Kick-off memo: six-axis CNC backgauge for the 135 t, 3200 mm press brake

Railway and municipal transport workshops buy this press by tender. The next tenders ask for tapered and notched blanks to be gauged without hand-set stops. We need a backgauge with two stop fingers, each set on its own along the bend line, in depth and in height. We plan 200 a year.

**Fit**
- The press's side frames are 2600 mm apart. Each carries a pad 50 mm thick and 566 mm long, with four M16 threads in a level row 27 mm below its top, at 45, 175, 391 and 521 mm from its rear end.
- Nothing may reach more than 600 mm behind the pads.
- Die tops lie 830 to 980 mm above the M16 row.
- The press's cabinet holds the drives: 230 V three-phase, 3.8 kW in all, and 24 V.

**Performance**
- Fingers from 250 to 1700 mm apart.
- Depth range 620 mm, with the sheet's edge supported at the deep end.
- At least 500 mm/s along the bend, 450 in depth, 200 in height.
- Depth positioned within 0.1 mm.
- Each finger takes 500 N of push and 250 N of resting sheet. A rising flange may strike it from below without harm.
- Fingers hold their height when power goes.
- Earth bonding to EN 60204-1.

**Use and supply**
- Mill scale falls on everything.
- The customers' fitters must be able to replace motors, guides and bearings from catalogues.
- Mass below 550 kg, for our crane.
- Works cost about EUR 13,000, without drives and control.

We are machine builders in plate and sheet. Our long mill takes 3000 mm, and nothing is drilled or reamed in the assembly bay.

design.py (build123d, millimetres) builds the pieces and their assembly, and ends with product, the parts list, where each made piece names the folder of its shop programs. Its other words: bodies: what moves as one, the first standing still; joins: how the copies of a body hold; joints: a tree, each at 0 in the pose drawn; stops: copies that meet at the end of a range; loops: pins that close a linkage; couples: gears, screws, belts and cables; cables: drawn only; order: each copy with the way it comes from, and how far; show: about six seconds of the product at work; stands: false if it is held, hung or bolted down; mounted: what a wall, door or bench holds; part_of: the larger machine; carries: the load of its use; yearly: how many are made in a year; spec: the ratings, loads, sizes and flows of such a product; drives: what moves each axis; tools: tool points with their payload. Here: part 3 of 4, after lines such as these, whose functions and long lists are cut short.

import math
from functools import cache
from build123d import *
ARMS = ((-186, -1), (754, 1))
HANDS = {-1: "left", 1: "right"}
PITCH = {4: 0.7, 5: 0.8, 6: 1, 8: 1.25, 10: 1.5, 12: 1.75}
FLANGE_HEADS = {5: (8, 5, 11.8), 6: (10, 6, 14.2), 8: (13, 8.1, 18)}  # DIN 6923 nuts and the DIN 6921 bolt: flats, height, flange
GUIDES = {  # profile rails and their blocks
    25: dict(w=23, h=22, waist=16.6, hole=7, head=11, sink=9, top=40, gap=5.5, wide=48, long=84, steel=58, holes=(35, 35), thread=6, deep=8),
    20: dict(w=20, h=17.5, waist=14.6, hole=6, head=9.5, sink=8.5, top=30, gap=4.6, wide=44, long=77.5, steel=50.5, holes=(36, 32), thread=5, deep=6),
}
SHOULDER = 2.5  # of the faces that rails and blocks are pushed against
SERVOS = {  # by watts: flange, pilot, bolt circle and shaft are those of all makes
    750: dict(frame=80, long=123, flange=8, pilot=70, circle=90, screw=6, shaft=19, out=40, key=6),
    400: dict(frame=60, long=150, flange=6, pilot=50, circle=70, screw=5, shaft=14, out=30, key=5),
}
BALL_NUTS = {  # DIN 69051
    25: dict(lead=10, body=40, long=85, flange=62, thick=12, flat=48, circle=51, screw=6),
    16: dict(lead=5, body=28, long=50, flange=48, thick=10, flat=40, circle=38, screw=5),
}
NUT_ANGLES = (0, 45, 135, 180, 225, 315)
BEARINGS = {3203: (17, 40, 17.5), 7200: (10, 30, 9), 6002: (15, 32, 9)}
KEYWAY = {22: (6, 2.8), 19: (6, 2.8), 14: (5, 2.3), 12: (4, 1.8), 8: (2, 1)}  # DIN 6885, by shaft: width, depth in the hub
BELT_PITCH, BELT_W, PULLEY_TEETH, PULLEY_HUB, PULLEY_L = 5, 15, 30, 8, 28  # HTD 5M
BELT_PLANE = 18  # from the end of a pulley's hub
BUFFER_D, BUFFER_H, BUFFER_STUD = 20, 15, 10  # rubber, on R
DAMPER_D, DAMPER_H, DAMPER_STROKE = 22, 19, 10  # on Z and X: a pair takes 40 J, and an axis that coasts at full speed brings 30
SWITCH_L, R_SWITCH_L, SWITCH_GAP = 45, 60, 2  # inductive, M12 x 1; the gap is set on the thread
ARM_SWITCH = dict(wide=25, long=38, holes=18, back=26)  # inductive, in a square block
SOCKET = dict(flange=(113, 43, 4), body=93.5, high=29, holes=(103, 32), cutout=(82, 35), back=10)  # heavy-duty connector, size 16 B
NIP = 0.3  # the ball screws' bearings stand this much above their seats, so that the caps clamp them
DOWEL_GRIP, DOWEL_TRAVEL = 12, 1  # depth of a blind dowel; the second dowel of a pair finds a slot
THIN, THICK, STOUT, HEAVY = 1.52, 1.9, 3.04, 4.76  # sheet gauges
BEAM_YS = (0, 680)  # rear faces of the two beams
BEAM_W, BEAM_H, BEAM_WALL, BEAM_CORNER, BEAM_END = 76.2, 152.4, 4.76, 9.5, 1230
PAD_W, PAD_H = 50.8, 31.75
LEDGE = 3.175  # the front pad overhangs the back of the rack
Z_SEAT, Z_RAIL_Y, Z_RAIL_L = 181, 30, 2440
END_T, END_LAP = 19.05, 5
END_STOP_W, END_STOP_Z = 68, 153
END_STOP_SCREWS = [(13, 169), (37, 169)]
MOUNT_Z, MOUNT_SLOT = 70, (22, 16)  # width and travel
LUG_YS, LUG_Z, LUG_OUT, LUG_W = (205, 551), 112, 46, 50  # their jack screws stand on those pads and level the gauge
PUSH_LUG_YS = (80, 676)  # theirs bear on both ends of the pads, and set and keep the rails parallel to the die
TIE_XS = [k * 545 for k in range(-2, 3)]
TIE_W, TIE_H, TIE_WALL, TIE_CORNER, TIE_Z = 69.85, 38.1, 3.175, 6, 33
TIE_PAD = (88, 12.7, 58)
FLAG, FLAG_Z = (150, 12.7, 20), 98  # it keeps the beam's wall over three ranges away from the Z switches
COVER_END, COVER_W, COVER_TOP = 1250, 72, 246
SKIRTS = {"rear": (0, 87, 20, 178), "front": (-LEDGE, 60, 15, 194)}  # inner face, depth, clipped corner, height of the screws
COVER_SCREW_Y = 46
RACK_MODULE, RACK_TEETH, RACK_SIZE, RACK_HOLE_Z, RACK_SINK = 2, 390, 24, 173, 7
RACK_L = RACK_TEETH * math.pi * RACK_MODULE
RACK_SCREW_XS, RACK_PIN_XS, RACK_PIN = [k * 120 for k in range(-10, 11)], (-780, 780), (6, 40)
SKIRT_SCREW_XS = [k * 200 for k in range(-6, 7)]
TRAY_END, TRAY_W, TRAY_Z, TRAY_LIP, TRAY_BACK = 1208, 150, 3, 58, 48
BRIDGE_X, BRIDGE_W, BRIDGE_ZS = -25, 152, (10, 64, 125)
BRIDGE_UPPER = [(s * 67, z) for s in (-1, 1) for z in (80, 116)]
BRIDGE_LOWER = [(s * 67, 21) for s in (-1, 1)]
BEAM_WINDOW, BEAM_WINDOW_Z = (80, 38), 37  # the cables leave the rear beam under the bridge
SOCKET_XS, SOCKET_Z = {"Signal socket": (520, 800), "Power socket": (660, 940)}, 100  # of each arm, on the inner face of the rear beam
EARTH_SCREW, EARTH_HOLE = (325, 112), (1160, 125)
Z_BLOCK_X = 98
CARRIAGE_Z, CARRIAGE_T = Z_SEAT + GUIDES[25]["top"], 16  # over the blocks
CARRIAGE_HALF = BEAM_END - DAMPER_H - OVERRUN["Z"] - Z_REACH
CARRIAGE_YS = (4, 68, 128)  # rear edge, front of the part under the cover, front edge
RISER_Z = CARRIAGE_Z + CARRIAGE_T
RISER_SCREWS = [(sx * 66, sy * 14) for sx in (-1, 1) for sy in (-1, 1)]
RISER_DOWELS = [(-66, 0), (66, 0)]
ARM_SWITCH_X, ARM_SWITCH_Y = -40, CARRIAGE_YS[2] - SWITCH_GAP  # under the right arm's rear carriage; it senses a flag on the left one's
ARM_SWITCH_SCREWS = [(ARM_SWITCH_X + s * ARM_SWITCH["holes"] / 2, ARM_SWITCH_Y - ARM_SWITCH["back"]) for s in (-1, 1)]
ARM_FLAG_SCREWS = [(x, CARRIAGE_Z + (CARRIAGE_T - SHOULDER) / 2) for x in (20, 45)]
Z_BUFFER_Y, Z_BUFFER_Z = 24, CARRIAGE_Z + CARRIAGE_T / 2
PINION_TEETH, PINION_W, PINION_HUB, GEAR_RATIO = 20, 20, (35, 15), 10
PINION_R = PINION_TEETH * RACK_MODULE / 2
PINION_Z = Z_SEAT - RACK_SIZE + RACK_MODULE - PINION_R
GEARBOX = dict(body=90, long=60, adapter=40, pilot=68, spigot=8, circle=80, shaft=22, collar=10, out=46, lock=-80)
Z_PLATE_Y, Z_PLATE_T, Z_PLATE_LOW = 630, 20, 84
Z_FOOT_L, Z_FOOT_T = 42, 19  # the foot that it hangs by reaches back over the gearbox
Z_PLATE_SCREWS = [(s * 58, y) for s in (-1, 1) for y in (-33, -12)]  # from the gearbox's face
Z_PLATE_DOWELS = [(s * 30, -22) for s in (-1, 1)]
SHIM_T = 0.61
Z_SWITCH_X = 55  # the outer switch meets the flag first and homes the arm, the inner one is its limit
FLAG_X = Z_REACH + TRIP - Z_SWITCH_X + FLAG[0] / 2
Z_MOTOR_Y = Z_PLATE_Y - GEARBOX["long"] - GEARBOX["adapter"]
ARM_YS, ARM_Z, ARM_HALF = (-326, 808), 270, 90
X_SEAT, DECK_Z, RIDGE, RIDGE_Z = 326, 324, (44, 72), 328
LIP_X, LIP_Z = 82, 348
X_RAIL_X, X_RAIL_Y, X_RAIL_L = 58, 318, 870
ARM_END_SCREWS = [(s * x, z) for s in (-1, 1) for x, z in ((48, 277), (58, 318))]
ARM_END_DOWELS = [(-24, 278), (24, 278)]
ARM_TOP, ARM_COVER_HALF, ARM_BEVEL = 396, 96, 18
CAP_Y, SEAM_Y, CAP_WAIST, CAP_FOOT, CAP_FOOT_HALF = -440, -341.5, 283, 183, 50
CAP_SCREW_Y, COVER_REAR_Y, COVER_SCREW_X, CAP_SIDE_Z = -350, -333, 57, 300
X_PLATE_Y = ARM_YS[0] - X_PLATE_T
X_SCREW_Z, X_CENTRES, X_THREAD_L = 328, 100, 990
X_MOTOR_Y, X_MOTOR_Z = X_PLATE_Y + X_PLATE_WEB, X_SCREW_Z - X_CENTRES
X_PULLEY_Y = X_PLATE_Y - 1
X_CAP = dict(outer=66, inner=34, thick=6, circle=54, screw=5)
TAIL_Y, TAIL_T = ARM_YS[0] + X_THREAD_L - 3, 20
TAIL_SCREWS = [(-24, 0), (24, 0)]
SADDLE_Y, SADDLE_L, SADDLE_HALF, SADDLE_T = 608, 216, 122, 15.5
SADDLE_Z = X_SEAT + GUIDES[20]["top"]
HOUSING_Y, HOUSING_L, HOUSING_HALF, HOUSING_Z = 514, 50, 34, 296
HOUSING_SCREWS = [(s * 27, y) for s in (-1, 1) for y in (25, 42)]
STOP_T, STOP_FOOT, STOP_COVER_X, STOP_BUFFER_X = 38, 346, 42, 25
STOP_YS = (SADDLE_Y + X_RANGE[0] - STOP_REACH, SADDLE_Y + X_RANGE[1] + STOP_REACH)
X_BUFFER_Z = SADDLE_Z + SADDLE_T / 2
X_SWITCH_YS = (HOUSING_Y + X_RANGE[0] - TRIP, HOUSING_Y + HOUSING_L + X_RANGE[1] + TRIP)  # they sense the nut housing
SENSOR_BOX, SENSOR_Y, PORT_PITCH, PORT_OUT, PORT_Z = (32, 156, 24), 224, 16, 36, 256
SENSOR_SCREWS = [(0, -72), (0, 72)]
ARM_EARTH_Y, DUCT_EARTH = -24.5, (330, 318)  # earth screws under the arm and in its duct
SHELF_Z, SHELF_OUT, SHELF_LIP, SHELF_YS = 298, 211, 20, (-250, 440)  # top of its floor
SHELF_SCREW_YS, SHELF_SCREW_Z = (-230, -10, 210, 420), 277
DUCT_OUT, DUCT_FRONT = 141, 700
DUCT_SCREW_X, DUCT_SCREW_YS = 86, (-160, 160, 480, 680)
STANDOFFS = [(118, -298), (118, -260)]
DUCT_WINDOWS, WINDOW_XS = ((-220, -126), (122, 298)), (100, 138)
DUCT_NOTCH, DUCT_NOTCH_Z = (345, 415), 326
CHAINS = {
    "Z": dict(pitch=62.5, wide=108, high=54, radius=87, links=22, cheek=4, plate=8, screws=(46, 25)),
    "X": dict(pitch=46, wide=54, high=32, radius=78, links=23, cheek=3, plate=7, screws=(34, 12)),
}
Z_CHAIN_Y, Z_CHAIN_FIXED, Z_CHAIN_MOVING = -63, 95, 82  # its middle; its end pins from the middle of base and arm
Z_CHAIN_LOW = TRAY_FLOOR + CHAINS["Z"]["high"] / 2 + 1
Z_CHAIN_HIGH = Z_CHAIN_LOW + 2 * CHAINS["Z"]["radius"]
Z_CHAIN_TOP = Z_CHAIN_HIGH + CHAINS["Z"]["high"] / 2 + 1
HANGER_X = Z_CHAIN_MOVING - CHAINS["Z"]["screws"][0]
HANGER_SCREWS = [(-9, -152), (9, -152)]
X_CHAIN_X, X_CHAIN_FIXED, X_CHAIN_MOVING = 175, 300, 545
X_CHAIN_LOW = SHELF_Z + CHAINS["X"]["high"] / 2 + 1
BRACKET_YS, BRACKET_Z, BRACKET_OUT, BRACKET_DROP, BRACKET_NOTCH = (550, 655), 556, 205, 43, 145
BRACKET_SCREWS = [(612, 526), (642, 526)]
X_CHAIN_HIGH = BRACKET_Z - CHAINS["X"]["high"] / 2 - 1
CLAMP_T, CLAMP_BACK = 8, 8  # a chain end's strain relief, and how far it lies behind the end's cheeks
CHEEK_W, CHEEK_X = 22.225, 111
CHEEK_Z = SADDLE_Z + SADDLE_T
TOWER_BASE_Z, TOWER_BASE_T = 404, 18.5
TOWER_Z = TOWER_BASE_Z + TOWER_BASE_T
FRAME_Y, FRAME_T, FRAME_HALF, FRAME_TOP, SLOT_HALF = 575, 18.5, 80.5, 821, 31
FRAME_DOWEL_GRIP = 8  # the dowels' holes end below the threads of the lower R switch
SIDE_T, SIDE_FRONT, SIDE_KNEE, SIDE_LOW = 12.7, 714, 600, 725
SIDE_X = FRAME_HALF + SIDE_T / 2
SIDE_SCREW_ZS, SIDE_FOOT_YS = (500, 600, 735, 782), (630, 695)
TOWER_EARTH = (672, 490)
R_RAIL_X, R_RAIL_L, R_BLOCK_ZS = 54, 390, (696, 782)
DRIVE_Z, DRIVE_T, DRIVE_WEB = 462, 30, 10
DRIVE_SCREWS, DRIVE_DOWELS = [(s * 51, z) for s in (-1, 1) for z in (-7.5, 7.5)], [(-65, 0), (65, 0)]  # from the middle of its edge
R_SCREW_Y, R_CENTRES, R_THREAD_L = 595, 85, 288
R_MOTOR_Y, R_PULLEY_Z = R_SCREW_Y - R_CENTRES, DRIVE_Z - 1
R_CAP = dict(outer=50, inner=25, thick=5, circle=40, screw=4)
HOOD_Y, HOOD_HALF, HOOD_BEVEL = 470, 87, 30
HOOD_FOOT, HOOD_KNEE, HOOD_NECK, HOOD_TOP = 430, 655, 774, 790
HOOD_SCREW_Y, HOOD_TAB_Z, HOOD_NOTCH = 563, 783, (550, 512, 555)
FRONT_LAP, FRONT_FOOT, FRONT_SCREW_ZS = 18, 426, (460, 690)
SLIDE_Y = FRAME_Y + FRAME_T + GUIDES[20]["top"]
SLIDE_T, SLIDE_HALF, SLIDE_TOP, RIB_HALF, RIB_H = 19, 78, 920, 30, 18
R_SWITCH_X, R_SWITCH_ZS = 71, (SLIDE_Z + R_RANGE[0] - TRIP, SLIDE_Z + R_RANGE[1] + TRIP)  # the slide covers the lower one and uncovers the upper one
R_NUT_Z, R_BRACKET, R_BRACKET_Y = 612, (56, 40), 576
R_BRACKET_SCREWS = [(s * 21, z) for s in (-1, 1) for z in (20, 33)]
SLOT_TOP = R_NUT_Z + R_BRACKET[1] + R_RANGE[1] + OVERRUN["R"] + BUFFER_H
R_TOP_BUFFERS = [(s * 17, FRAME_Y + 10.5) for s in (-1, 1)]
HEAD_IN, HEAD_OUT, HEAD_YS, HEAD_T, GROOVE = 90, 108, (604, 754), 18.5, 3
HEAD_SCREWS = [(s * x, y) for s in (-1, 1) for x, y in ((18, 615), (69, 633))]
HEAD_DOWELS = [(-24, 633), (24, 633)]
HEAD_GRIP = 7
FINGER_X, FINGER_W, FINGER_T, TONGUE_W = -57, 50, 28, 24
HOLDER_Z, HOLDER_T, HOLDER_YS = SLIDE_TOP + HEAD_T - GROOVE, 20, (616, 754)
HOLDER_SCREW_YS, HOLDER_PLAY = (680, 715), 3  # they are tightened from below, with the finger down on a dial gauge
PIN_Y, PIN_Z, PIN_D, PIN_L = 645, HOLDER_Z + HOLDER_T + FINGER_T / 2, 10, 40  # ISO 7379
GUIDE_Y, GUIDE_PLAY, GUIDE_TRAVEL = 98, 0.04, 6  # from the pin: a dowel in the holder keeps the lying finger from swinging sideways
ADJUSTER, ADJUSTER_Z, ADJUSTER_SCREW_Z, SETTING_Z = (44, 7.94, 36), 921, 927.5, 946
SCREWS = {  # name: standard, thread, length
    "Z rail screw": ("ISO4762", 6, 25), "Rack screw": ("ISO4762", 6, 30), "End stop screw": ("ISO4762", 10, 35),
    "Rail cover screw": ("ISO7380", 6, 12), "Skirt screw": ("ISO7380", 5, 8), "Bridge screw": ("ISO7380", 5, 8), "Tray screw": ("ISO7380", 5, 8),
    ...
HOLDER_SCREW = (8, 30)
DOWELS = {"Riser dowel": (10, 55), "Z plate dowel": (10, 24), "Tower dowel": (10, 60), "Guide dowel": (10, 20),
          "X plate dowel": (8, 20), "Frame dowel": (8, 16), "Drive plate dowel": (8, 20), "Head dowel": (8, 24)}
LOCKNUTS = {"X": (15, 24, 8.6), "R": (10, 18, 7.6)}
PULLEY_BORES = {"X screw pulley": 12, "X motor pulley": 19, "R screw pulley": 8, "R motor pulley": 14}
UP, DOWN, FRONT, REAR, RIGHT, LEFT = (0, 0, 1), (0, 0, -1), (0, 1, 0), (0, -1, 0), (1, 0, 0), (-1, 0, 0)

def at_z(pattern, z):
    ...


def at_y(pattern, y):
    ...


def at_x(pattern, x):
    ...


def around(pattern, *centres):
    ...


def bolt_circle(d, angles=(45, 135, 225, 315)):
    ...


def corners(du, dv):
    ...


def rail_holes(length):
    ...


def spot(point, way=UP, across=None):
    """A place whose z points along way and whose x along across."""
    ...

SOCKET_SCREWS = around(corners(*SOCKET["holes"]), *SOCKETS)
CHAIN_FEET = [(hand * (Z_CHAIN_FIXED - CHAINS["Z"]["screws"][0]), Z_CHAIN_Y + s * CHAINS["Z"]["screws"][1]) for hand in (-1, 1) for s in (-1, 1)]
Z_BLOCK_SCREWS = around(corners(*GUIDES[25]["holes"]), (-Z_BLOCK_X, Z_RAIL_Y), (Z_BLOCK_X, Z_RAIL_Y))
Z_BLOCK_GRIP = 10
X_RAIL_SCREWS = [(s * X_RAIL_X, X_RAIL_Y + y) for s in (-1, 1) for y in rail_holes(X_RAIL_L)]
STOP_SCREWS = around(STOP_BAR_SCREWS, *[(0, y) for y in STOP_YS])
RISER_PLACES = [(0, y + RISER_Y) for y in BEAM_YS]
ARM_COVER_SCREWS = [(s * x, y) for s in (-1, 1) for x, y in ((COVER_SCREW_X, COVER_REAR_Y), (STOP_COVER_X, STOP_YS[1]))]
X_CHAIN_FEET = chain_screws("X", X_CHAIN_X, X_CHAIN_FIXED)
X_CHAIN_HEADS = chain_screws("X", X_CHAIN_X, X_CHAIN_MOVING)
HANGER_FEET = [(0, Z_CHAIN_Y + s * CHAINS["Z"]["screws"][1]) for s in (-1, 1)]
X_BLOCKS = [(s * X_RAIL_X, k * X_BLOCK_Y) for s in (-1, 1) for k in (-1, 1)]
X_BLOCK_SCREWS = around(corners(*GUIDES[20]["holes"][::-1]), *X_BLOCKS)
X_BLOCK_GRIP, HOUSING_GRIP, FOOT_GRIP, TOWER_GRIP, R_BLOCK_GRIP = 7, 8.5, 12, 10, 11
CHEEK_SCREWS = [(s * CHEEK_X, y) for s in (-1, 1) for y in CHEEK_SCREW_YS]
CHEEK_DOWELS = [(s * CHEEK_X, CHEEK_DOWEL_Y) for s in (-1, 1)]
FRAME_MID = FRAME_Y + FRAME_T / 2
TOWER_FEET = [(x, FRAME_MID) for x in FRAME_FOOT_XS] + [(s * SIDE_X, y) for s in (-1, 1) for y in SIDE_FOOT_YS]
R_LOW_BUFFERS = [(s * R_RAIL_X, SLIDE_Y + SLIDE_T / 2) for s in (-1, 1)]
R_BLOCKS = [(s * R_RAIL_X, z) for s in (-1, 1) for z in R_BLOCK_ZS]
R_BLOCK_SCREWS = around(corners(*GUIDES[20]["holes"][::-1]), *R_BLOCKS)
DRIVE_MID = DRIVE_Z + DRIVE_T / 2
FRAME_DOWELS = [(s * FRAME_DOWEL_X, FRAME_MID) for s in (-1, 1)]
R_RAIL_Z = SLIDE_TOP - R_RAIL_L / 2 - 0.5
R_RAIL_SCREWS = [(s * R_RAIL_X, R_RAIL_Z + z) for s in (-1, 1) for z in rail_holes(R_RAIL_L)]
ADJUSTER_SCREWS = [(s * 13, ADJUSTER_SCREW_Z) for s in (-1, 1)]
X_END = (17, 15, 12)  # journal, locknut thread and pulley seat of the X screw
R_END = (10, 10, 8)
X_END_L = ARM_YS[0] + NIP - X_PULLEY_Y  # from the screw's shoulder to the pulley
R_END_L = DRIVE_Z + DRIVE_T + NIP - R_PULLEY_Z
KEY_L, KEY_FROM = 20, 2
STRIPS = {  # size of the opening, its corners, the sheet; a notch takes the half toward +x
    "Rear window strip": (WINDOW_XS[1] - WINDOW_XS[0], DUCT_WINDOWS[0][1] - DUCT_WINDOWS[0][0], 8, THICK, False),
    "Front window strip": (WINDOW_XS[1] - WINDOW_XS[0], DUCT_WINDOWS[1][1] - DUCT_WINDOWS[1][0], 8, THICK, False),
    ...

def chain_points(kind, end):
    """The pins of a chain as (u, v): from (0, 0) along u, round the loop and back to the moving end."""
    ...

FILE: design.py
def chain_layout(kind, side, travel=0):
    """The place of the fixed end, of each link and of the moving end, and the bend at each link's pin."""
    x, hand = ARMS[side]
    if kind == "Z":
        start, way = Vector(hand * Z_CHAIN_FIXED, Z_CHAIN_Y, Z_CHAIN_LOW), Vector(hand, 0, 0)
        end = (hand * (x + travel) + Z_CHAIN_MOVING - Z_CHAIN_FIXED, Z_CHAIN_HIGH - Z_CHAIN_LOW)
    else:
        start, way = Vector(x + hand * X_CHAIN_X, X_CHAIN_FIXED, X_CHAIN_LOW), Vector(REAR)
        end = (X_CHAIN_FIXED - X_CHAIN_MOVING - travel, X_CHAIN_HIGH - X_CHAIN_LOW)
    points = chain_points(kind, end)
    angles = [0, *[(math.atan2(b[1] - a[1], b[0] - a[0]) + 1) % math.tau - 1 for a, b in zip(points, points[1:])], math.pi]
    up = Vector(UP)
    planes = [Plane(start + way * u + up * v, way * math.cos(a) + up * math.sin(a), up * math.cos(a) - way * math.sin(a)) for (u, v), a in zip(points[:1] + points, angles)]
    return planes, [math.degrees(b - a) for a, b in zip(angles, angles[1:-1])]


LAYOUT = {(kind, side): chain_layout(kind, side) for kind in CHAINS for side in (0, 1)}


# ================================================================ where each copy stands
def on_arms(*groups, origin=(0, 0, 0), sides=(0, 1)):
    """Places on both arms, the left one's first. A group is (points, way) or (points, way, across)."""
    def turned(v, hand):
        return hand * v[0], v[1], v[2]

    return [spot((ARMS[side][0] + ARMS[side][1] * (p[0] + origin[0]), p[1] + origin[1], p[2] + origin[2]), *[turned(v, ARMS[side][1]) for v in ways])
            for side in sides for points, *ways in groups for p in points]


def upright(*points, sides=(0, 1)):
    return on_arms((points, UP), sides=sides)


def on_base(points, way=UP, across=None):
    return [spot(p, way, across) for p in points]


def on_beams(points):
    return [(x, y + beam, z) for beam in BEAM_YS for x, y, z in points]


def sunk(size):
    return GUIDES[size]["h"] - GUIDES[size]["sink"]


def on_pinions(y):
    """On the axis of each Z drive, turned so that the pinion meshes."""
    return [spot((x, y, PINION_Z), FRONT, (-math.sin(x / PINION_R), 0, math.cos(x / PINION_R))) for x, _ in ARMS]


def set_screws(hubs, bore, z=PULLEY_HUB / 2):
    return [at * spot((0, bore / 2 + 8, z), FRONT) for at in hubs]


END_X = BEAM_END + END_T / 2
X_SHOULDER, R_SHOULDER = (0, ARM_YS[0] + NIP, X_SCREW_Z), (0, R_SCREW_Y, DRIVE_Z + DRIVE_T + NIP)
X_MOTOR, R_MOTOR = (0, X_MOTOR_Y, X_MOTOR_Z), (0, R_MOTOR_Y, DRIVE_Z + DRIVE_WEB)
Z_SWITCH_Y = BEAM_YS[1] - FLAG[1] - SWITCH_GAP
X_SWITCH_Z = HOUSING_Z - SWITCH_GAP
R_SWITCH_Y = SLIDE_Y - SWITCH_GAP
X_BOLTS = around(bolt_circle(SERVOS[750]["circle"]), (0, X_MOTOR_Z))
R_BOLTS = around(bolt_circle(SERVOS[400]["circle"]), (0, R_MOTOR_Y))
SADDLE = (0, SADDLE_Y, SADDLE_Z)
SETTING_L = 30
EARTHS = {"Earth": 6, "Arm earth": 2.5, "Tower earth": 2.5}  # mm2

def places():
    """The places of all copies, by the name of their piece."""
    at = {}
    # base
    at["Rear beam"], at["Front beam"] = ([Pos(0, y, 0)] for y in BEAM_YS)
    at["Rail pad"], at["Front rail pad"] = ([Pos(0, y, BEAM_H)] for y in BEAM_YS)
    at["Cover strip"] = [Pos(0, BEAM_YS[1] - LEDGE, BEAM_H + PAD_H)]
    at["End plate"] = on_base([(s * END_X, 0, 0) for s in (-1, 1)])
    lugs = [*[(y, LUG_Z, UP) for y in LUG_YS], *[(y, MOUNT_Z, way) for y, way in zip(PUSH_LUG_YS, (REAR, FRONT))]]
    at["Jack lug"] = [spot((s * (BEAM_END + END_T), y, z), way, (s, 0, 0)) for s in (-1, 1) for y, z, way in lugs]
    at["Jack nut"] = [lug * Pos(LUG_OUT - 20, 0, END_T) for lug in at["Jack lug"]]
    at["Jack screw"] = [nut * Pos(0, 0, 16) for nut in at["Jack nut"]]
    at["Tie pad"] = on_base([(x, y, TIE_Z) for y in (BEAM_W, BEAM_YS[1] - TIE_PAD[1]) for x in TIE_XS])
    at["Tie"] = on_base([(x, BEAM_W + TIE_PAD[1], TIE_Z) for x in TIE_XS])
    at["Z flag"] = on_base([(s * FLAG_X, BEAM_YS[1], FLAG_Z) for s in (-1, 1)])
    at["Chain tray"] = [Pos(0, 0, TRAY_Z)]
    at["Z rail"] = on_base(on_beams([(0, Z_RAIL_Y, Z_SEAT)]))
    at["Z rail screw"] = on_base(on_beams([(x, Z_RAIL_Y, Z_SEAT + sunk(25)) for x in rail_holes(Z_RAIL_L)]))
    at["Rack"] = [Pos(0, BEAM_YS[1], Z_SEAT)]
    at["Rack screw"] = on_base([(x, BEAM_YS[1] - RACK_SIZE + RACK_SINK, RACK_HOLE_Z) for x in RACK_SCREW_XS], REAR)
    at["Rack pin"] = on_base([(x, BEAM_YS[1] - RACK_SIZE, RACK_HOLE_Z) for x in RACK_PIN_XS], REAR)
    at["End stop"] = on_base([p for s in (-1, 1) for p in on_beams([(s * END_X, 0, END_STOP_Z)])])
    at["End stop screw"] = [p for s in (-1, 1) for p in on_base(on_beams(at_x(END_STOP_SCREWS, s * (BEAM_END + END_T))), (s, 0, 0))]
    at["End buffer"] = [p for s in (-1, 1) for p in on_base(on_beams([(s * BEAM_END, Z_BUFFER_Y, Z_BUFFER_Z)]), (-s, 0, 0))]
    at["Rear rail cover"], at["Front rail cover"] = ([Pos(0, y, COVER_TOP)] for y in BEAM_YS)
    at["Rail cover screw"] = on_base(on_beams([(s * END_X, COVER_SCREW_Y, COVER_TOP) for s in (-1, 1)]))
    at["Skirt screw"] = on_base([(x, y + back - THICK, z) for y, (back, _, _, z) in zip(BEAM_YS, SKIRTS.values()) for x in SKIRT_SCREW_XS], REAR)
    at["Bridge"] = [Pos(BRIDGE_X, 0, 0)]
    at["Bridge screw"] = on_base(at_y(around(BRIDGE_UPPER, (BRIDGE_X, 0)), -THIN) + at_y(around(BRIDGE_LOWER, (BRIDGE_X, 0)), -TRAY_W - THIN), REAR)
    at["Clinch nut"] = on_base(at_y(around(BRIDGE_LOWER, (BRIDGE_X, 0)), THICK - TRAY_W), FRONT)
    at["Beam strip"] = on_base([(0, BEAM_WALL / 2, BEAM_WINDOW_Z)], REAR)
    at["Tray screw"] = on_base(at_z(CHAIN_FEET, TRAY_Z), DOWN)
    for name, xs in SOCKET_XS.items():
        at[name] = on_base([(x, BEAM_W, SOCKET_Z) for x in xs], FRONT)
    at["Socket screw"] = on_base(at_y(SOCKET_SCREWS, BEAM_W + SOCKET["flange"][2]), FRONT)
    at["Earth terminal"] = on_base(at_x([EARTH_SCREW], BEAM_END), LEFT, UP)
    at["Earth gland"] = on_base(at_y([EARTH_HOLE], BEAM_W), FRONT)
    # Z carriage and drive
    at["Z block"] = upright(*on_beams([(s * Z_BLOCK_X, Z_RAIL_Y, Z_SEAT) for s in (-1, 1)]))  # their nipples look out of the covers' open sides
    at["Carriage plate"] = upright(*on_beams([(0, 0, CARRIAGE_Z)]))
    at["Z block screw"] = upright(*on_beams(at_z(Z_BLOCK_SCREWS, CARRIAGE_Z + Z_BLOCK_GRIP)))
    at["Carriage buffer"] = on_arms((on_beams([(-CARRIAGE_HALF, Z_BUFFER_Y, Z_BUFFER_Z)]), LEFT))
    at["Arm flag"] = [Pos(ARMS[0][0], CARRIAGE_YS[2], 0)]
    at["Arm flag screw"] = on_base(at_y(around(ARM_FLAG_SCREWS, (ARMS[0][0], 0)), CARRIAGE_YS[2] + HEAVY), FRONT)
    at["Arm switch"] = upright((ARM_SWITCH_X, ARM_SWITCH_Y, CARRIAGE_Z - SHOULDER), sides=[1])
    at["Arm switch screw"] = on_arms((at_z(ARM_SWITCH_SCREWS, CARRIAGE_Z - SHOULDER - ARM_SWITCH["wide"]), DOWN), sides=[1])
    at["Riser"] = upright(*at_z(RISER_PLACES, RISER_Z))
    at["Riser screw"] = on_arms((at_z(around(RISER_SCREWS, *RISER_PLACES), CARRIAGE_Z - SHOULDER), DOWN))
    at["Riser dowel"] = upright(*at_z(around(RISER_DOWELS, *RISER_PLACES), RISER_Z - DOWEL_GRIP))
    at["Z motor plate"] = upright((0, Z_PLATE_Y, PINION_Z))
    at["Mesh shim"] = upright((0, Z_PLATE_Y, ARM_Z - SHIM_T))
    at["Z plate screw"] = on_arms((at_z(Z_PLATE_SCREWS, -Z_FOOT_T), DOWN), origin=(0, Z_PLATE_Y, ARM_Z - SHIM_T))
    at["Z plate dowel"] = on_arms((at_z(Z_PLATE_DOWELS, -DOWEL_GRIP), UP), origin=(0, Z_PLATE_Y, ARM_Z - SHIM_T))
    at["Gearbox case"] = at["Gearbox input"] = on_arms(([(0, Z_PLATE_Y, PINION_Z)], FRONT))
    at["Gearbox output"], at["Z motor set screw"] = on_pinions(Z_PLATE_Y), set_screws(at["Gearbox input"], SERVOS[750]["shaft"], GEARBOX["lock"])
    at["Gearbox screw"] = on_arms((at_y(around(bolt_circle(GEARBOX["circle"]), (0, PINION_Z)), Z_PLATE_Y + Z_PLATE_T - 6.5), FRONT))
    at["Pinion"] = on_pinions(Z_PLATE_Y + GEARBOX["collar"])
    at["Pinion set screw"] = set_screws(at["Pinion"], GEARBOX["shaft"], PINION_HUB[1] / 2)
    at["Z motor case"] = on_arms(([(0, Z_MOTOR_Y, PINION_Z)], FRONT, RIGHT))
    at["Z motor rotor"] = on_arms(([(0, Z_MOTOR_Y, PINION_Z)], FRONT))
    at["Z motor screw"] = on_arms((at_y(around(bolt_circle(SERVOS[750]["circle"]), (0, PINION_Z)), Z_MOTOR_Y - SERVOS[750]["flange"]), REAR))
    at["Z switch"], at["Z switch nut"] = (on_arms(([(s * Z_SWITCH_X, y, FLAG_Z) for s in (1, -1)], FRONT)) for y in (Z_SWITCH_Y, Z_PLATE_Y + Z_PLATE_T))
    # arm
    at["Arm body"] = upright((0, 0, 0))
    at["X rail"] = on_arms(([(s * X_RAIL_X, X_RAIL_Y, X_SEAT) for s in (-1, 1)], UP, FRONT))
    at["X rail screw"] = upright(*at_z(X_RAIL_SCREWS, X_SEAT + sunk(20)))
    at["X motor plate"] = upright((0, ARM_YS[0], X_SCREW_Z))
    at["X plate screw"] = on_arms((at_y(ARM_END_SCREWS, X_PLATE_Y), REAR))
    at["X plate dowel"] = on_arms((at_y(ARM_END_DOWELS, ARM_YS[0] + DOWEL_GRIP), REAR))
    at["X bearing inner ring"] = at["X bearing outer ring"] = on_arms(([X_SHOULDER], REAR))
    at["X bearing cap"] = on_arms(([X_SHOULDER], FRONT))
    at["X cap screw"] = on_arms((at_y(bolt_circle(X_CAP["circle"]), X_CAP["thick"]), FRONT), origin=X_SHOULDER)
    at["X ball screw"] = on_arms(([X_SHOULDER], FRONT, UP))
    at["X locknut"] = on_arms(([(0, -BEARINGS[3203][2], 0)], REAR), origin=X_SHOULDER)
    at["X key"] = [screw * Pos(0, 0, -X_END_L - KEY_FROM - KEY_L) for screw in at["X ball screw"]]
    at["X screw pulley"], at["X motor pulley"] = (on_arms(([(0, X_PULLEY_Y, z)], REAR, UP)) for z in (X_SCREW_Z, X_MOTOR_Z))
    at["X screw set screw"], at["X motor set screw"] = set_screws(at["X screw pulley"], X_END[2]), set_screws(at["X motor pulley"], SERVOS[750]["shaft"])
    at["X belt"] = on_arms(([(0, X_PULLEY_Y - BELT_PLANE, X_MOTOR_Z)], REAR, UP))
    at["X motor case"], at["X motor rotor"] = on_arms(([X_MOTOR], REAR, LEFT)), on_arms(([X_MOTOR], REAR, UP))
    at["X motor screw"] = on_arms((at_y(X_BOLTS, X_MOTOR_Y + SERVOS[750]["flange"]), FRONT))
    at["X motor nut"] = on_arms((at_y(X_BOLTS, X_PLATE_Y), REAR))
    at["Tail block"] = upright((0, TAIL_Y, X_SCREW_Z))
    at["Tail block screw"] = on_arms((at_z(around(TAIL_SCREWS, (0, TAIL_Y + TAIL_T / 2)), ARM_Z), DOWN))
    at["Tail bearing inner ring"] = at["Tail bearing outer ring"] = on_arms(([(0, X_THREAD_L, 0)], FRONT), origin=X_SHOULDER)
    at["Circlip"] = on_arms(([(0, X_THREAD_L + BEARINGS[6002][2], 0)], FRONT), origin=X_SHOULDER)
    at["Stop bar"] = [spot((x, y, X_SEAT), UP, (way, 0, 0)) for x, _ in ARMS for y, way in zip(STOP_YS, (1, -1))]
    at["Stop bar screw"] = upright(*at_z(STOP_SCREWS, STOP_FOOT))
    at["X buffer"] = on_arms(*[([(s * STOP_BUFFER_X, y + way * STOP_T / 2, X_BUFFER_Z) for s in (-1, 1)], (0, way, 0)) for y, way in zip(STOP_YS, (1, -1))])
    at["X switch"] = upright(*[(0, y, X_SWITCH_Z) for y in X_SWITCH_YS])
    at["X switch nut"] = on_arms(([(0, y, ARM_Z) for y in X_SWITCH_YS], DOWN))
    at["Sensor box"] = on_arms(([(0, SENSOR_Y, ARM_Z)], UP, RIGHT))
    at["Sensor box screw"] = on_arms((at_z(around(SENSOR_SCREWS, (0, SENSOR_Y)), ARM_Z - SENSOR_BOX[2] + 4), DOWN))
    at["Arm earth terminal"] = on_arms(([(0, ARM_EARTH_Y, ARM_Z)], DOWN, LEFT), (at_x([DUCT_EARTH], ARM_HALF), RIGHT, FRONT))
    at["Arm end plate"] = upright((0, ARM_YS[1], ARM_Z))
    at["Arm end screw"] = on_arms((at_y(ARM_END_SCREWS, ARM_YS[1] + STOUT), FRONT))
    at["Arm cover"], at["Arm cover screw"] = upright((0, 0, ARM_TOP)), upright(*at_z(ARM_COVER_SCREWS, ARM_TOP))
    at["Arm cap"] = upright((0, CAP_Y, 0))
    at["Arm cap screw"] = on_arms(([(s * COVER_SCREW_X, CAP_SCREW_Y, ARM_TOP) for s in (-1, 1)], UP), *[([(s * ARM_COVER_HALF, CAP_SCREW_Y, CAP_SIDE_Z)], (s, 0, 0)) for s in (-1, 1)])
    at["Shelf screw"] = on_arms(([(ARM_HALF + THICK, y, SHELF_SCREW_Z) for y in SHELF_SCREW_YS], RIGHT))
    at["Standoff"] = upright(*at_z(STANDOFFS, SHELF_Z))
    at["Standoff screw"] = on_arms((at_z(STANDOFFS, SHELF_Z - THICK), DOWN), (at_z(STANDOFFS, LIP_Z + THIN), UP))
    at["Duct screw"] = upright(*[(DUCT_SCREW_X, y, LIP_Z + THIN) for y in DUCT_SCREW_YS])
    at["Chain hanger"] = upright((HANGER_X, 0, Z_CHAIN_TOP))
    at["Hanger screw"] = on_arms((at_z(around(HANGER_SCREWS, (HANGER_X, 0)), ARM_Z - HEAVY), DOWN))
    at["Hanger foot screw"] = upright(*at_z(around(HANGER_FEET, (HANGER_X, 0)), Z_CHAIN_TOP + HEAVY))
    guard_z = SHELF_Z + CHAINS["X"]["high"] + 2
    at["Chain guard"] = upright((X_CHAIN_X, X_CHAIN_FIXED, guard_z))
    at["Chain screw"] = on_arms((at_z(X_CHAIN_FEET, SHELF_Z - THICK), DOWN), (at_z(X_CHAIN_FEET, guard_z + THIN), UP))
    at["Rear window strip"], at["Front window strip"] = (upright((sum(WINDOW_XS) / 2, sum(ys) / 2, SHELF_Z - THICK / 2)) for ys in DUCT_WINDOWS)
    at["Duct strip"] = on_arms(([(DUCT_OUT - THIN / 2, sum(DUCT_NOTCH) / 2, SHELF_Z + 2)], RIGHT, UP))
    # saddle and tower
    at["X block"] = on_arms(*[([(x, SADDLE_Y + y, X_SEAT)], UP, FRONT if y < 0 else REAR) for x, y in X_BLOCKS])
    at["Saddle"] = upright(SADDLE)
    at["X block screw"] = on_arms((at_z(X_BLOCK_SCREWS, X_BLOCK_GRIP), UP), origin=SADDLE)
    at["Nut housing"], at["X ball nut"] = upright((0, HOUSING_Y, X_SCREW_Z)), on_arms(([(0, HOUSING_Y, X_SCREW_Z)], FRONT))
    at["Housing screw"] = upright(*at_z(around(HOUSING_SCREWS, (0, HOUSING_Y)), SADDLE_Z + HOUSING_GRIP))
    at["X nut screw"] = on_arms((at_y(bolt_circle(BALL_NUTS[25]["circle"], NUT_ANGLES), -BALL_NUTS[25]["thick"]), REAR), origin=(0, HOUSING_Y, X_SCREW_Z))
    at["Cheek"] = upright(*[(s * CHEEK_X, SADDLE_Y, CHEEK_Z) for s in (-1, 1)])
    at["Tower dowel"] = upright(*at_z(around(CHEEK_DOWELS, (0, SADDLE_Y)), CHEEK_Z - DOWEL_GRIP))
    at["Tower base"] = upright((0, SADDLE_Y, TOWER_BASE_Z))
    at["Tower screw"] = upright(*at_z(around(CHEEK_SCREWS, (0, SADDLE_Y)), TOWER_BASE_Z + TOWER_GRIP))
    at["Tower foot screw"] = on_arms((at_z(TOWER_FEET, TOWER_Z - FOOT_GRIP), DOWN))
    at["Tower frame"] = upright((0, FRAME_Y, TOWER_Z))
    at["Frame dowel"] = on_arms((at_z(FRAME_DOWELS, TOWER_Z + FRAME_DOWEL_GRIP), DOWN))
    at["Tower side"] = upright(*[(s * SIDE_X, FRAME_Y, TOWER_Z) for s in (-1, 1)])
    at["Tower side screw"] = on_arms(*[([(s * (FRAME_HALF + SIDE_T), FRAME_MID, z) for z in SIDE_SCREW_ZS], (s, 0, 0)) for s in (-1, 1)])
    at["R buffer"] = on_arms((at_z(R_LOW_BUFFERS, TOWER_Z), UP), (at_z(R_TOP_BUFFERS, SLOT_TOP), DOWN))
    at["Drive plate"] = upright((0, R_SCREW_Y, DRIVE_Z))
    at["Drive plate screw"] = on_arms((at_y(DRIVE_SCREWS, FRAME_T), FRONT), origin=(0, FRAME_Y, DRIVE_MID))
    at["Drive plate dowel"] = on_arms((at_y(DRIVE_DOWELS, -DOWEL_GRIP), FRONT), origin=(0, FRAME_Y, DRIVE_MID))
    at["R bearing inner ring"] = at["R bearing outer ring"] = on_arms(([(0, 0, -k * BEARINGS[7200][2]) for k in (2, 1)], UP), origin=R_SHOULDER)
    at["R bearing cap"] = upright(R_SHOULDER)
    at["R cap screw"] = on_arms((at_z(bolt_circle(R_CAP["circle"]), R_CAP["thick"]), UP), origin=R_SHOULDER)
    at["R ball screw"] = on_arms(([R_SHOULDER], UP, FRONT))
    at["R locknut"] = on_arms(([(0, 0, -2 * BEARINGS[7200][2])], DOWN), origin=R_SHOULDER)
    at["R key"] = [screw * Pos(0, 0, -R_END_L - KEY_FROM - KEY_L) for screw in at["R ball screw"]]
    at["R screw pulley"], at["R motor pulley"] = (on_arms(([(0, y, R_PULLEY_Z)], DOWN, FRONT)) for y in (R_SCREW_Y, R_MOTOR_Y))
    at["R screw set screw"], at["R motor set screw"] = set_screws(at["R screw pulley"], R_END[2]), set_screws(at["R motor pulley"], SERVOS[400]["shaft"])
    at["R belt"] = on_arms(([(0, R_MOTOR_Y, R_PULLEY_Z - BELT_PLANE)], DOWN, FRONT))
    at["R motor case"] = at["R motor rotor"] = on_arms(([R_MOTOR], DOWN, FRONT))
    at["R motor screw"] = upright(*at_z(R_BOLTS, R_MOTOR[2] + SERVOS[400]["flange"]))
    at["R motor nut"] = on_arms((at_z(R_BOLTS, DRIVE_Z), DOWN))
    at["R block"] = on_arms((at_y(R_BLOCKS, SLIDE_Y), REAR, UP))
    at["R block screw"] = on_arms((at_y(R_BLOCK_SCREWS, FRAME_Y + FRAME_T - R_BLOCK_GRIP), REAR))
    at["R switch"] = on_arms(([(R_SWITCH_X, R_SWITCH_Y, z) for z in R_SWITCH_ZS], FRONT))
    at["R switch nut"] = on_arms(([(R_SWITCH_X, FRAME_Y, z) for z in R_SWITCH_ZS], REAR))
    at["Tower cover"], at["Tower front"] = upright((0, HOOD_Y, HOOD_FOOT)), upright((0, SIDE_FRONT, FRONT_FOOT))
    at["Tower cover screw"] = on_arms(([(s * R_RAIL_X, FRAME_Y - THIN, HOOD_TAB_Z) for s in (-1, 1)], REAR), *[([(s * HOOD_HALF, HOOD_SCREW_Y, DRIVE_MID)], (s, 0, 0)) for s in (-1, 1)],
                                      ([(s * SIDE_X, SIDE_FRONT + THIN, z) for s in (-1, 1) for z in FRONT_SCREW_ZS], FRONT))
    at["Tower strip"] = on_arms(([(HOOD_HALF - THIN / 2, FRAME_Y - 1, sum(HOOD_NOTCH[1:]) / 2)], RIGHT, REAR))
    at["Chain head screw"] = upright(*at_z(X_CHAIN_HEADS, BRACKET_Z + HEAVY))
    at["Chain bracket screw"] = on_arms((at_x(BRACKET_SCREWS, FRAME_HALF + SIDE_T + HEAVY), RIGHT))
    at["Tower earth terminal"] = on_arms((at_x([TOWER_EARTH], FRAME_HALF + SIDE_T), RIGHT, UP))
    # slide, head and finger
    at["R slide"] = upright((0, SLIDE_Y, SLIDE_TOP))
    at["R rail"] = on_arms(([(s * R_RAIL_X, SLIDE_Y, R_RAIL_Z) for s in (-1, 1)], REAR, UP))
    at["R rail screw"] = on_arms((at_y(R_RAIL_SCREWS, SLIDE_Y - sunk(20)), REAR))
    at["Nut bracket"] = at["R ball nut"] = upright((0, R_SCREW_Y, R_NUT_Z))
    at["R nut screw"] = on_arms((at_z(bolt_circle(BALL_NUTS[16]["circle"], NUT_ANGLES), -BALL_NUTS[16]["thick"]), DOWN), origin=(0, R_SCREW_Y, R_NUT_Z))
    at["Nut bracket screw"] = on_arms((at_y(around(R_BRACKET_SCREWS, (0, R_NUT_Z)), SLIDE_Y + SLIDE_T), FRONT))
    at["Head dowel"] = upright(*at_z(HEAD_DOWELS, SLIDE_TOP - DOWEL_GRIP))
    at["Head screw"] = upright(*at_z(HEAD_SCREWS, SLIDE_TOP + HEAD_GRIP))
    at["Finger holder"] = upright((FINGER_X, PIN_Y, PIN_Z))
    at["Holder screw"] = on_arms(([(FINGER_X, y, SLIDE_TOP) for y in HOLDER_SCREW_YS], DOWN))
    at["Guide dowel"] = upright((FINGER_X, PIN_Y + GUIDE_Y, HOLDER_Z + HOLDER_T - DOWEL_GRIP))
    at["Finger pin"] = [holder * spot((FINGER_W / 2 + 0.5 - PIN_L, 0, 0), RIGHT) for holder in at["Finger holder"]]
    at["Adjuster plate"] = upright((FINGER_X, HEAD_YS[0], ADJUSTER_Z))
    at["Adjuster screw"] = on_arms((at_y(around(ADJUSTER_SCREWS, (FINGER_X, 0)), HEAD_YS[0] - ADJUSTER[1]), REAR))
    at["Setting screw"] = on_arms(([(FINGER_X, HOLDER_YS[0] - SETTING_L, SETTING_Z)], REAR))
    at["Setting nut"] = on_arms(([(FINGER_X, HEAD_YS[0] - ADJUSTER[1], SETTING_Z)], REAR))
    for side, (_, hand) in enumerate(ARMS):
        for name, point in (("Chain shelf", (0, 0, SHELF_Z)), ("Duct cover", (0, 0, LIP_Z)), ("Chain bracket", (0, 0, BRACKET_Z)), ("Head", (0, SLIDE_Y, SLIDE_TOP)), ("Finger", (FINGER_X, PIN_Y, PIN_Z))):
            at[f"{name} {HANDS[hand]}"] = upright(point, sides=[side])
    for kind in CHAINS:
        for name, part in (("fixed end", slice(1)), ("link", slice(1, -1)), ("moving end", slice(-1, None)), ("pins", slice(1, None))):
            at[f"{kind} chain {name}"] = [plane.location for side in (0, 1) for plane in LAYOUT[kind, side][0][part]]
        for which, end, way in (("fixed", 0, -1), ("moving", -1, 1)):
            ends = [(LAYOUT[kind, side][0][end], hand) for side, (_, hand) in enumerate(ARMS)]
            at[f"{kind} {which} cable clamp"] = [spot(plane.origin + plane.x_dir * way * (CHAINS[kind]["high"] / 2 + CLAMP_BACK), UP, RIGHT if kind == "Z" else (0, -hand, 0)) for plane, hand in ends]
    for name in ("Z block", "X block", "R block"):
        at[f"{name} seals"] = at[name]
    for name in ("End buffer", "Carriage buffer", "X buffer", "R buffer"):
        at[f"{name} stud"] = at[name]
    for name in EARTHS:
        at[f"{name} washer"], at[f"{name} screw"] = ([lug * Pos(0, 0, z) for lug in at[f"{name} terminal"]] for z in (1, 1.7))
    return at


AT = places()


# ================================================================ names, pieces
ONE_ARM = {"Arm flag": 0, "Arm flag screw": 0, "Arm switch": 1, "Arm switch screw": 1}


def copies(name, side=None):
    """The names of a piece's copies, or of those on one side."""
    if name not in AT:
        return [f"{name} {HANDS[ARMS[side][1]]}-1"]
    names = [f"{name}-{k + 1}" for k in range(len(AT[name]))]
    if side is None or name in ONE_ARM:
        return names if side in (None, ONE_ARM.get(name)) else []
    return names[side * len(names) // 2:(side + 1) * len(names) // 2]


def one(name, side):
    return copies(name, side)[0]


PLACE = {copy: at for name in AT for copy, at in zip(copies(name), AT[name])}
BLUE, GREY, ANODISED, BLACK = "#52b1e8 paint", "#34383b paint", "#3d3e42 anodised", "blackened steel"
MADE = {
    ("mild steel S235", GREY): ["Rear beam", "Front beam", "Rail pad", "Front rail pad", "Cover strip", "End plate", "Jack lug", "Tie", "Tie pad", "Z flag"],
    ("steel DC01", GREY): ["Chain tray"],
    ("steel DC01", BLUE): ["Rear rail cover", "Front rail cover", "Bridge", "Arm cover", "Arm cap", "Arm end plate", "Chain shelf left", "Chain shelf right", "Duct cover left", "Duct cover right",
                           "Chain hanger", "Chain guard", "Chain bracket left", "Chain bracket right", "Tower cover", "Tower front"],
    ("steel DC01", BLACK): ["Mesh shim", "Arm flag"],
    ("mild steel S235", BLACK): ["End stop", "Carriage plate", "Riser", "Saddle", "Nut housing", "X bearing cap", "R bearing cap", "Head left", "Head right", "Finger holder", "Adjuster plate"],
    ("aluminium 6061-T6", ANODISED): ["Arm body", "Z motor plate", "X motor plate", "Tail block", "Stop bar", "Cheek", "Tower base", "Tower frame", "Tower side", "Drive plate", "R slide", "Nut bracket"],
    ("alloy steel 42CrMo4", BLACK): ["Finger left", "Finger right"],
}
STANDARD = {
    "Jack screw": "ISO4017 M12x50", "Jack nut": "ISO4032 M12", "Clinch nut": "CLINCH M5",
    "Setting screw": f"ISO4026 M6x{SETTING_L}", "Setting nut": "ISO4035 M6", "Earth gland": "GLAND M12",
    "Tail bearing inner ring": "BEARING 6002", "Tail bearing outer ring": "BEARING 6002",
    **{f"{axis} switch nut": "ISO4035 M12x1" for axis in "ZXR"},
    **{f"{hub} set screw": "ISO4026 M5x8 with thread lock" for hub in ("Z motor", "Pinion", "X motor", "X screw", "R motor", "R screw")},
    **{name: f"ISO2338 {d}x{length}" for name, (d, length) in DOWELS.items()},
    **{name: f"{standard} M{d}x{length}" + " with thread lock" * (length <= 12) for name, (standard, d, length) in SCREWS.items()},  # short screws stretch too little to stay tight
}


def thread(male, d, start, way, length, pitch=None):
    return {"male": male, "d": d, "pitch": pitch or PITCH[d], "from": list(start), "to": [s + w * length for s, w in zip(start, way)]}


def inserts(points, way, d, length):
    return [thread(False, d, point, way, length) for point in points]


def bought(name, material, finish, grams, threads=(), **more):
    return {"bought": name, "material": material, "finish": finish, "grams": grams, **({"threads": list(threads)} if threads else {}), **more}

def units():
    """What is bought beside the standard fasteners."""
    u = {}
    for axis, size, length, rating, per_mm, grams in (("Z", 25, Z_RAIL_L, 26.5, 3.21, 500), ("X", 20, X_RAIL_L, 17.8, 2.21, 292), ("R", 20, R_RAIL_L, 17.8, 2.21, 292)):
        name, g = f"profile rail and carriage {size}, standard, {length} long, {rating} kN", GUIDES[size]
        u[f"{axis} rail"] = bought(name, "bearing steel", "bright steel", round(per_mm * length))
        u[f"{axis} block"] = bought(name, "bearing steel", "grey steel", grams, inserts(at_z(corners(*g["holes"]), g["top"]), DOWN, g["thread"], g["deep"]))
        u[f"{axis} block seals"] = bought(name, "POM", "#c8281e plastic", 10)
    for axis, watts, torque, grams in (("Z", 750, 2.4, (1950, 750)), ("X", 750, 2.4, (1950, 750)), ("R", 400, 1.3, (1450, 400))):
        name = f"AC servo motor {watts} W, 230 V, 3000 rpm, {torque} N m, peak {3 * torque:.1f} N m, 23-bit absolute encoder" + ", 24 V brake 1.5 N m" * (axis == "R")
        u[f"{axis} motor case"], u[f"{axis} motor rotor"] = bought(name, "aluminium", "black paint", grams[0]), bought(name, "steel", "bright steel", grams[1])
    name, back = f"planetary gearbox size {GEARBOX['body']}, ratio {GEAR_RATIO}, 100 N m, radial load 3250 N", -GEARBOX["long"] - GEARBOX["adapter"]
    u["Gearbox case"] = bought(name, "steel", "black paint", 2500, inserts(at_z(bolt_circle(GEARBOX["circle"]), 0), DOWN, 6, 13) + inserts(at_z(bolt_circle(SERVOS[750]["circle"]), back), UP, 6, 14))
    u["Gearbox input"] = bought(name, "steel", "bright steel", 220, inserts([(0, 18, GEARBOX["lock"])], REAR, 5, 8.5))
    u["Gearbox output"] = bought(name, "steel", "bright steel", 760)
    u["Pinion"] = bought(f"spur pinion module {RACK_MODULE}, {PINION_TEETH} teeth, bore {GEARBOX['shaft']} with keyway, hardened and ground", "steel 16MnCr5, 60 HRC", "bright steel", 200,
                         inserts([(0, GEARBOX["shaft"] / 2, PINION_HUB[1] / 2)], FRONT, 5, (PINION_HUB[0] - GEARBOX["shaft"]) / 2))
    u["Rack"] = bought(f"rack module {RACK_MODULE}, 24 x 24 x {RACK_L:.0f}, hardened and ground", "steel C45, 55 HRC", "bright steel", 9850)
    u["Rack pin"] = bought(f"slotted spring pin ISO 8752 {RACK_PIN[0]} x {RACK_PIN[1]}, heavy duty, 26.04 kN", "spring steel", "oiled spring steel", 5.3)
    for axis, d, length, rating, end, reach, pitch, grams in (("X", 25, X_THREAD_L, 29, X_END, X_END_L, 1, (3600, 572)), ("R", 16, R_THREAD_L, 13.5, R_END, R_END_L, 0.75, (430, 180))):
        nut = BALL_NUTS[d]
        name = f"ball screw and nut {d} x {nut['lead']}, thread {length} long, {rating} kN"
        u[f"{axis} ball screw"] = bought(name, "bearing steel", "bright steel", grams[0], [thread(True, d, (0, 0, 0), UP, length, nut["lead"]), thread(True, end[1], (0, 0, -reach), UP, reach - 16.5, pitch)])
        u[f"{axis} ball nut"] = bought(name, "bearing steel", "grey steel", grams[1], [thread(False, d, (0, 0, -nut["thick"]), UP, nut["long"], nut["lead"])])
        u[f"{axis} locknut"] = bought(f"self-locking slotted bearing nut M{end[1]} x {pitch}, nylon insert", "steel", "zinc steel", 15 if axis == "X" else 8, [thread(False, end[1], (0, 0, 0), UP, LOCKNUTS[axis][2], pitch)])
        u[f"{axis} key"] = bought(f"round-ended feather key {KEYWAY[end[2]][0]} x {KEYWAY[end[2]][0]} x {KEY_L}", "steel C45", "bright steel", 2.4 if axis == "X" else 0.6)
    for name, bore in PULLEY_BORES.items():
        u[name] = bought(f"timing pulley HTD 5M, {PULLEY_TEETH} teeth, {BELT_W} mm belt, bore {bore}, keyway, {'two' if 'screw' in name else 'no'} flanges", "aluminium 6061", "aluminium", 95, inserts([(0, bore / 2, PULLEY_HUB / 2)], FRONT, 5, 17.5 - bore / 2))
    for axis, centres in (("X", X_CENTRES), ("R", R_CENTRES)):
        length = 2 * centres + PULLEY_TEETH * BELT_PITCH
        u[f"{axis} belt"] = bought(f"timing belt HTD 5M, {BELT_W} wide, endless, {length} long, {length // BELT_PITCH} teeth", "rubber", "black rubber", 17, flexible=True)
    for axis, name, grams in (("X", "double-row angular contact ball bearing 3203-2RS, 17 x 40 x 17.5", (34, 62)), ("R", "angular contact ball bearing 7200-2RS, 10 x 30 x 9", (10, 21))):
        u[f"{axis} bearing inner ring"], u[f"{axis} bearing outer ring"] = (bought(name, "bearing steel", "bright steel", g) for g in grams)
    damper = f"elastomer profile damper {DAMPER_D} x {DAMPER_H} M6, stroke {DAMPER_STROKE}, 20 J, 4.5 kN", "TPE, 55 shore d", "black plastic"
    rubber = f"rubber stop buffer {BUFFER_D} x {BUFFER_H} M6, one stud {BUFFER_STUD} mm", "rubber, 55 shore a", "black rubber"
    for name, (sold, *stuff) in (("End buffer", damper), ("Carriage buffer", damper), ("X buffer", damper), ("R buffer", rubber)):
        u[name] = bought(sold, *stuff, 6, flexible=True)
        u[f"{name} stud"] = bought(sold, "zinc steel", "zinc steel", 6.5, [thread(True, 6, (0, 0, 0), DOWN, BUFFER_STUD)])
    for axis, d, grams in (("X", 6, 3.8), ("R", 5, 2.1)):
        u[f"{axis} motor nut"] = bought(f"serrated flange nut M{d}, class 8, zinc plated, DIN 6923", "steel, class 8", "zinc steel", grams, inserts([(0, 0, 0)], UP, d, FLANGE_HEADS[d][1]))
    d, length = HOLDER_SCREW
    u["Holder screw"] = bought(f"hex flange bolt M{d} x {length}, class 8.8, zinc plated, DIN 6921", "steel, class 8.8", "zinc steel", 20.3, [thread(True, d, (0, 0, -2.5), DOWN, length - 2.5)])
    u["Arm switch"] = bought(f"inductive proximity switch {ARM_SWITCH['wide']} x {ARM_SWITCH['wide']} x {ARM_SWITCH['long']}, 24 V, PNP, range 5 mm", "PBT", "black plastic", 45)
    for axis, length, grams in (("Z", SWITCH_L, 25), ("X", SWITCH_L, 25), ("R", R_SWITCH_L, 32)):
        name = f"inductive proximity switch M12 x 1, {length} long, flush, 24 V, PNP, range 4 mm on all metals"
        u[f"{axis} switch"] = bought(name, "brass, nickel plated", "nickel", grams, [thread(True, 12, (0, 0, 0), DOWN, length - 4, 1)])
    for kind, grams in (("Z", (125, 150, 4, 18)), ("X", (32, 42, 1, 3))):
        c = CHAINS[kind]
        name, h = f"cable drag chain {c['wide']} x {c['high']}, pitch {c['pitch']}, R{c['radius']}, {c['links']} links, ends with strain relief", c["high"] / 2 + 1
        u[f"{kind} chain link"], u[f"{kind} chain pins"] = bought(name, "PA6-GF30", "#262628 plastic", grams[0]), bought(name, "POM", "#f0c020 plastic", grams[2])
        for which, way in (("fixed", -1), ("moving", 1)):
            holes = [(way * c["screws"][0], s * c["screws"][1]) for s in (-1, 1)]
            u[f"{kind} chain {which} end"] = bought(name, "PA6-GF30", "#262628 plastic", grams[1], inserts(at_z(holes, h), DOWN, 5, c["plate"]) + inserts(at_z(holes, -h), UP, 5, c["plate"]))
            u[f"{kind} {which} cable clamp"] = bought(name, "TPE", "black rubber", grams[3])
    u["Circlip"] = bought("shaft circlip DIN 471 15 x 1, groove 14.3 x 1.1", "spring steel", BLACK, 0.72, flexible=True)
    u["Finger pin"] = bought(f"shoulder screw {PIN_D} x {PIN_L}, M8, ISO 7379, 12.9, with thread lock", "alloy steel 12.9", BLACK, 38.9, [thread(True, 8, (0, 0, -2.8), DOWN, 10.2)])
    u["Standoff"] = bought("hexagon standoff M5 x 50, female-female, 8 across flats", "steel", "zinc steel", 19, inserts([(0, 0, 0)], UP, 5, 10) + inserts([(0, 0, LIP_Z - SHELF_Z)], DOWN, 5, 10))
    u["Sensor box"] = bought("sensor distribution box 24 V 4 A, eight keyed M8 ports and one trunk plug, IP67", "PA6", "black plastic", 140)
    for name, poles in (("Power socket", "three screened modules of 4 + 2 poles, 400 V 16 A, and earth"), ("Signal socket", "three screened modules of 8 poles and one of 12, 50 V 5 A")):
        u[name] = bought(f"keyed heavy-duty bulkhead connector size 16 B, {poles}", "aluminium", "grey paint", 230)
    for name, (long, wide, _, t, notch) in STRIPS.items():
        length = (long + wide) * (1 if notch else 2)
        u[name] = bought(f"self-adhesive edge protection strip for sheet of {'1.5 to 2' if t < 2 else '4 to 5'} mm, {length:.0f} long", "PVC", "black plastic", round(0.01 * length, 1), flexible=True)
    for name, section in EARTHS.items():
        u[f"{name} washer"] = bought("serrated lock washer DIN 6798 A 6.4", "spring steel", "zinc steel", 0.4)
        u[f"{name} terminal"] = bought(f"crimped earth lug for M6, {section} mm2", "copper, tinned", "tin", 2)
    return u


PIECES = {**{name: {"folder": name.lower().replace(" ", "_"), "material": material, "finish": finish} for (material, finish), names in MADE.items() for name in names},
          **{name: {"bought": size, **({"finish": "zinc steel"} if size.startswith("ISO7380") or name == "R rail screw" else {})} for name, size in STANDARD.items()}, **units()}
PIECES["Jack lug"]["threads"] = inserts([(LUG_OUT - 20, 0, 0)], UP, 12, END_T)
PIECES["Rear beam"]["threads"] = [thread(False, 12, at_y([EARTH_HOLE], BEAM_W)[0], REAR, BEAM_WALL, 1.5)]
PIECES["Tower frame"]["threads"] = [thread(False, 12, (s * R_SWITCH_X, 0, z - TOWER_Z), FRONT, FRAME_T, 1) for s in (-1, 1) for z in R_SWITCH_ZS]


# ================================================================ what moves as one
def listed(text):
    return [name.strip() for name in text.split(",")]


MEMBERS = {
    "arm": listed("""Z block, Z block seals, Carriage plate, Z block screw, Carriage buffer, Carriage buffer stud, Riser, Riser screw, Riser dowel, Z motor plate, Mesh shim, Z plate screw,
        Z plate dowel, Arm flag, Arm flag screw, Arm switch, Arm switch screw, Arm earth terminal, Arm earth washer, Arm earth screw,
        Gearbox case, Gearbox screw, Z motor case, Z motor screw, Z switch, Z switch nut, Arm body, X rail, X rail screw, X motor plate, X plate screw, X plate dowel,
        X bearing outer ring, X bearing cap, X cap screw, X belt, X motor case, X motor screw, X motor nut, Tail block, Tail block screw, Tail bearing outer ring, Stop bar,
        Stop bar screw, X buffer, X buffer stud, X switch, X switch nut, Sensor box, Sensor box screw, Arm end plate, Arm end screw, Arm cover, Arm cover screw, Arm cap,
        Arm cap screw, Chain shelf, Shelf screw, Standoff, Standoff screw, Duct cover, Duct screw, Chain hanger, Hanger screw, Hanger foot screw, Chain guard, Chain screw,
        Rear window strip, Front window strip, Duct strip, Z chain moving end, Z moving cable clamp, X chain fixed end, X fixed cable clamp"""),
    "tower": listed("""X block, X block seals, Saddle, X block screw, Nut housing, X ball nut, Housing screw, X nut screw, Cheek, Tower dowel, Tower base, Tower screw, Tower foot screw,
        Tower frame, Tower side, Tower side screw, R buffer, R buffer stud, Drive plate, Drive plate screw, R bearing outer ring, R bearing cap, R cap screw, R belt, R motor case,
        R motor screw, R motor nut, R block, R block seals, R block screw, R switch, R switch nut, Tower cover, Tower front, Tower cover screw, Chain bracket, Chain bracket screw,
        Tower strip, X chain moving end, X moving cable clamp, Chain head screw, Frame dowel, Drive plate dowel, Tower earth terminal, Tower earth washer, Tower earth screw"""),
    "slide": listed("""R slide, R rail, R rail screw, Nut bracket, R ball nut, R nut screw, Nut bracket screw, Head, Head dowel, Head screw, Finger holder, Holder screw, Finger pin,
        Guide dowel, Adjuster plate, Adjuster screw, Setting screw, Setting nut"""),
    "finger": ["Finger"],
    "pinion": listed("Gearbox output, Pinion, Pinion set screw"),
    "Z rotor": listed("Z motor rotor, Gearbox input, Z motor set screw"),
    "X screw": listed("X ball screw, X bearing inner ring, X locknut, X key, X screw pulley, X screw set screw, Tail bearing inner ring, Circlip"),
    "X rotor": listed("X motor rotor, X motor pulley, X motor set screw"),
    "R screw": listed("R ball screw, R bearing inner ring, R locknut, R key, R screw pulley, R screw set screw"),
    "R rotor": listed("R motor rotor, R motor pulley, R motor set screw"),
}
SIDES = (0, 1)
CHAIN_ENDS = {"Z": ("base", "arm"), "X": ("arm", "tower")}


def body(name, side):
    return name if name == "base" else f"{name} {side + 1}"


def axis_name(letter, side):
    return f"{letter}{side + 1}"


def links(kind, side):
    """The body of each link; the first lies still, under the bridge or the guard."""
    return [body(CHAIN_ENDS[kind][0], side), *[f"{axis_name(kind, side)} chain link {k + 1}" for k in range(1, CHAINS[kind]["links"])]]


def point(side, out, y, z):
    return [ARMS[side][0] + ARMS[side][1] * out, y, z]


def bodies():
    found = {"base": copies("Rear beam")}
    for side in SIDES:
        for name, members in MEMBERS.items():
            found[body(name, side)] = [copy for member in members for copy in copies(member, side)]
        for kind, (_, carrier) in CHAIN_ENDS.items():
            for name, copy in (*zip(links(kind, side), copies(f"{kind} chain link", side)), *zip([*links(kind, side), body(carrier, side)], copies(f"{kind} chain pins", side))):
                found.setdefault(name, []).append(copy)
    return found


DOWEL_HOLDERS = {"Riser": "Riser dowel", "Z motor plate": "Z plate dowel", "Arm body": "X plate dowel", "Cheek": "Tower dowel", "Tower frame": "Frame dowel",
                 "Drive plate": "Drive plate dowel", "R slide": "Head dowel", "Finger holder": "Guide dowel"}


def dowels_of(copy):
    name, number = copy.split("-")
    dowels = copies(DOWEL_HOLDERS[name])
    each = len(dowels) // len(AT[name])
    return dowels[(int(number) - 1) * each:int(number) * each]


def joins():
    beams = copies("Rear beam") + copies("Front beam")
    pads, ties = copies("Tie pad"), copies("Tie")
    # MAG fillet welds. The base is welded whole, with lugs and tray, and stress relieved; only then are both pads milled, in one clamping.
    welds = [*zip(copies("Rail pad") + copies("Front rail pad"), beams), ("Cover strip-1", "Front rail pad-1"), *[(plate, beam) for plate in copies("End plate") for beam in beams],
             *zip(pads, ties + ties), *[(pad, beams[k // len(ties)]) for k, pad in enumerate(pads)], *[(lug, one("End plate", side)) for side in SIDES for lug in copies("Jack lug", side)],
             *[(flag, beams[1]) for flag in copies("Z flag")], ("Chain tray-1", beams[0])]
    pressed = [(nut, "Chain tray-1") for nut in copies("Clinch nut")] + [(pin, "Front rail pad-1") for pin in copies("Rack pin")]
    pressed += [(dowel, holder) for name in DOWEL_HOLDERS for holder in copies(name) for dowel in dowels_of(holder)]
    lined = zip(STRIPS, ("Chain shelf", "Chain shelf", "Duct cover", "Tower cover"))
    stuck = [(one(strip, side), one(sheet, side)) for strip, sheet in lined for side in SIDES] + [("Beam strip-1", beams[0])]
    return [[*pair, kind] for kind, pairs in (("weld", welds), ("press", pressed), ("glue", stuck)) for pair in pairs]
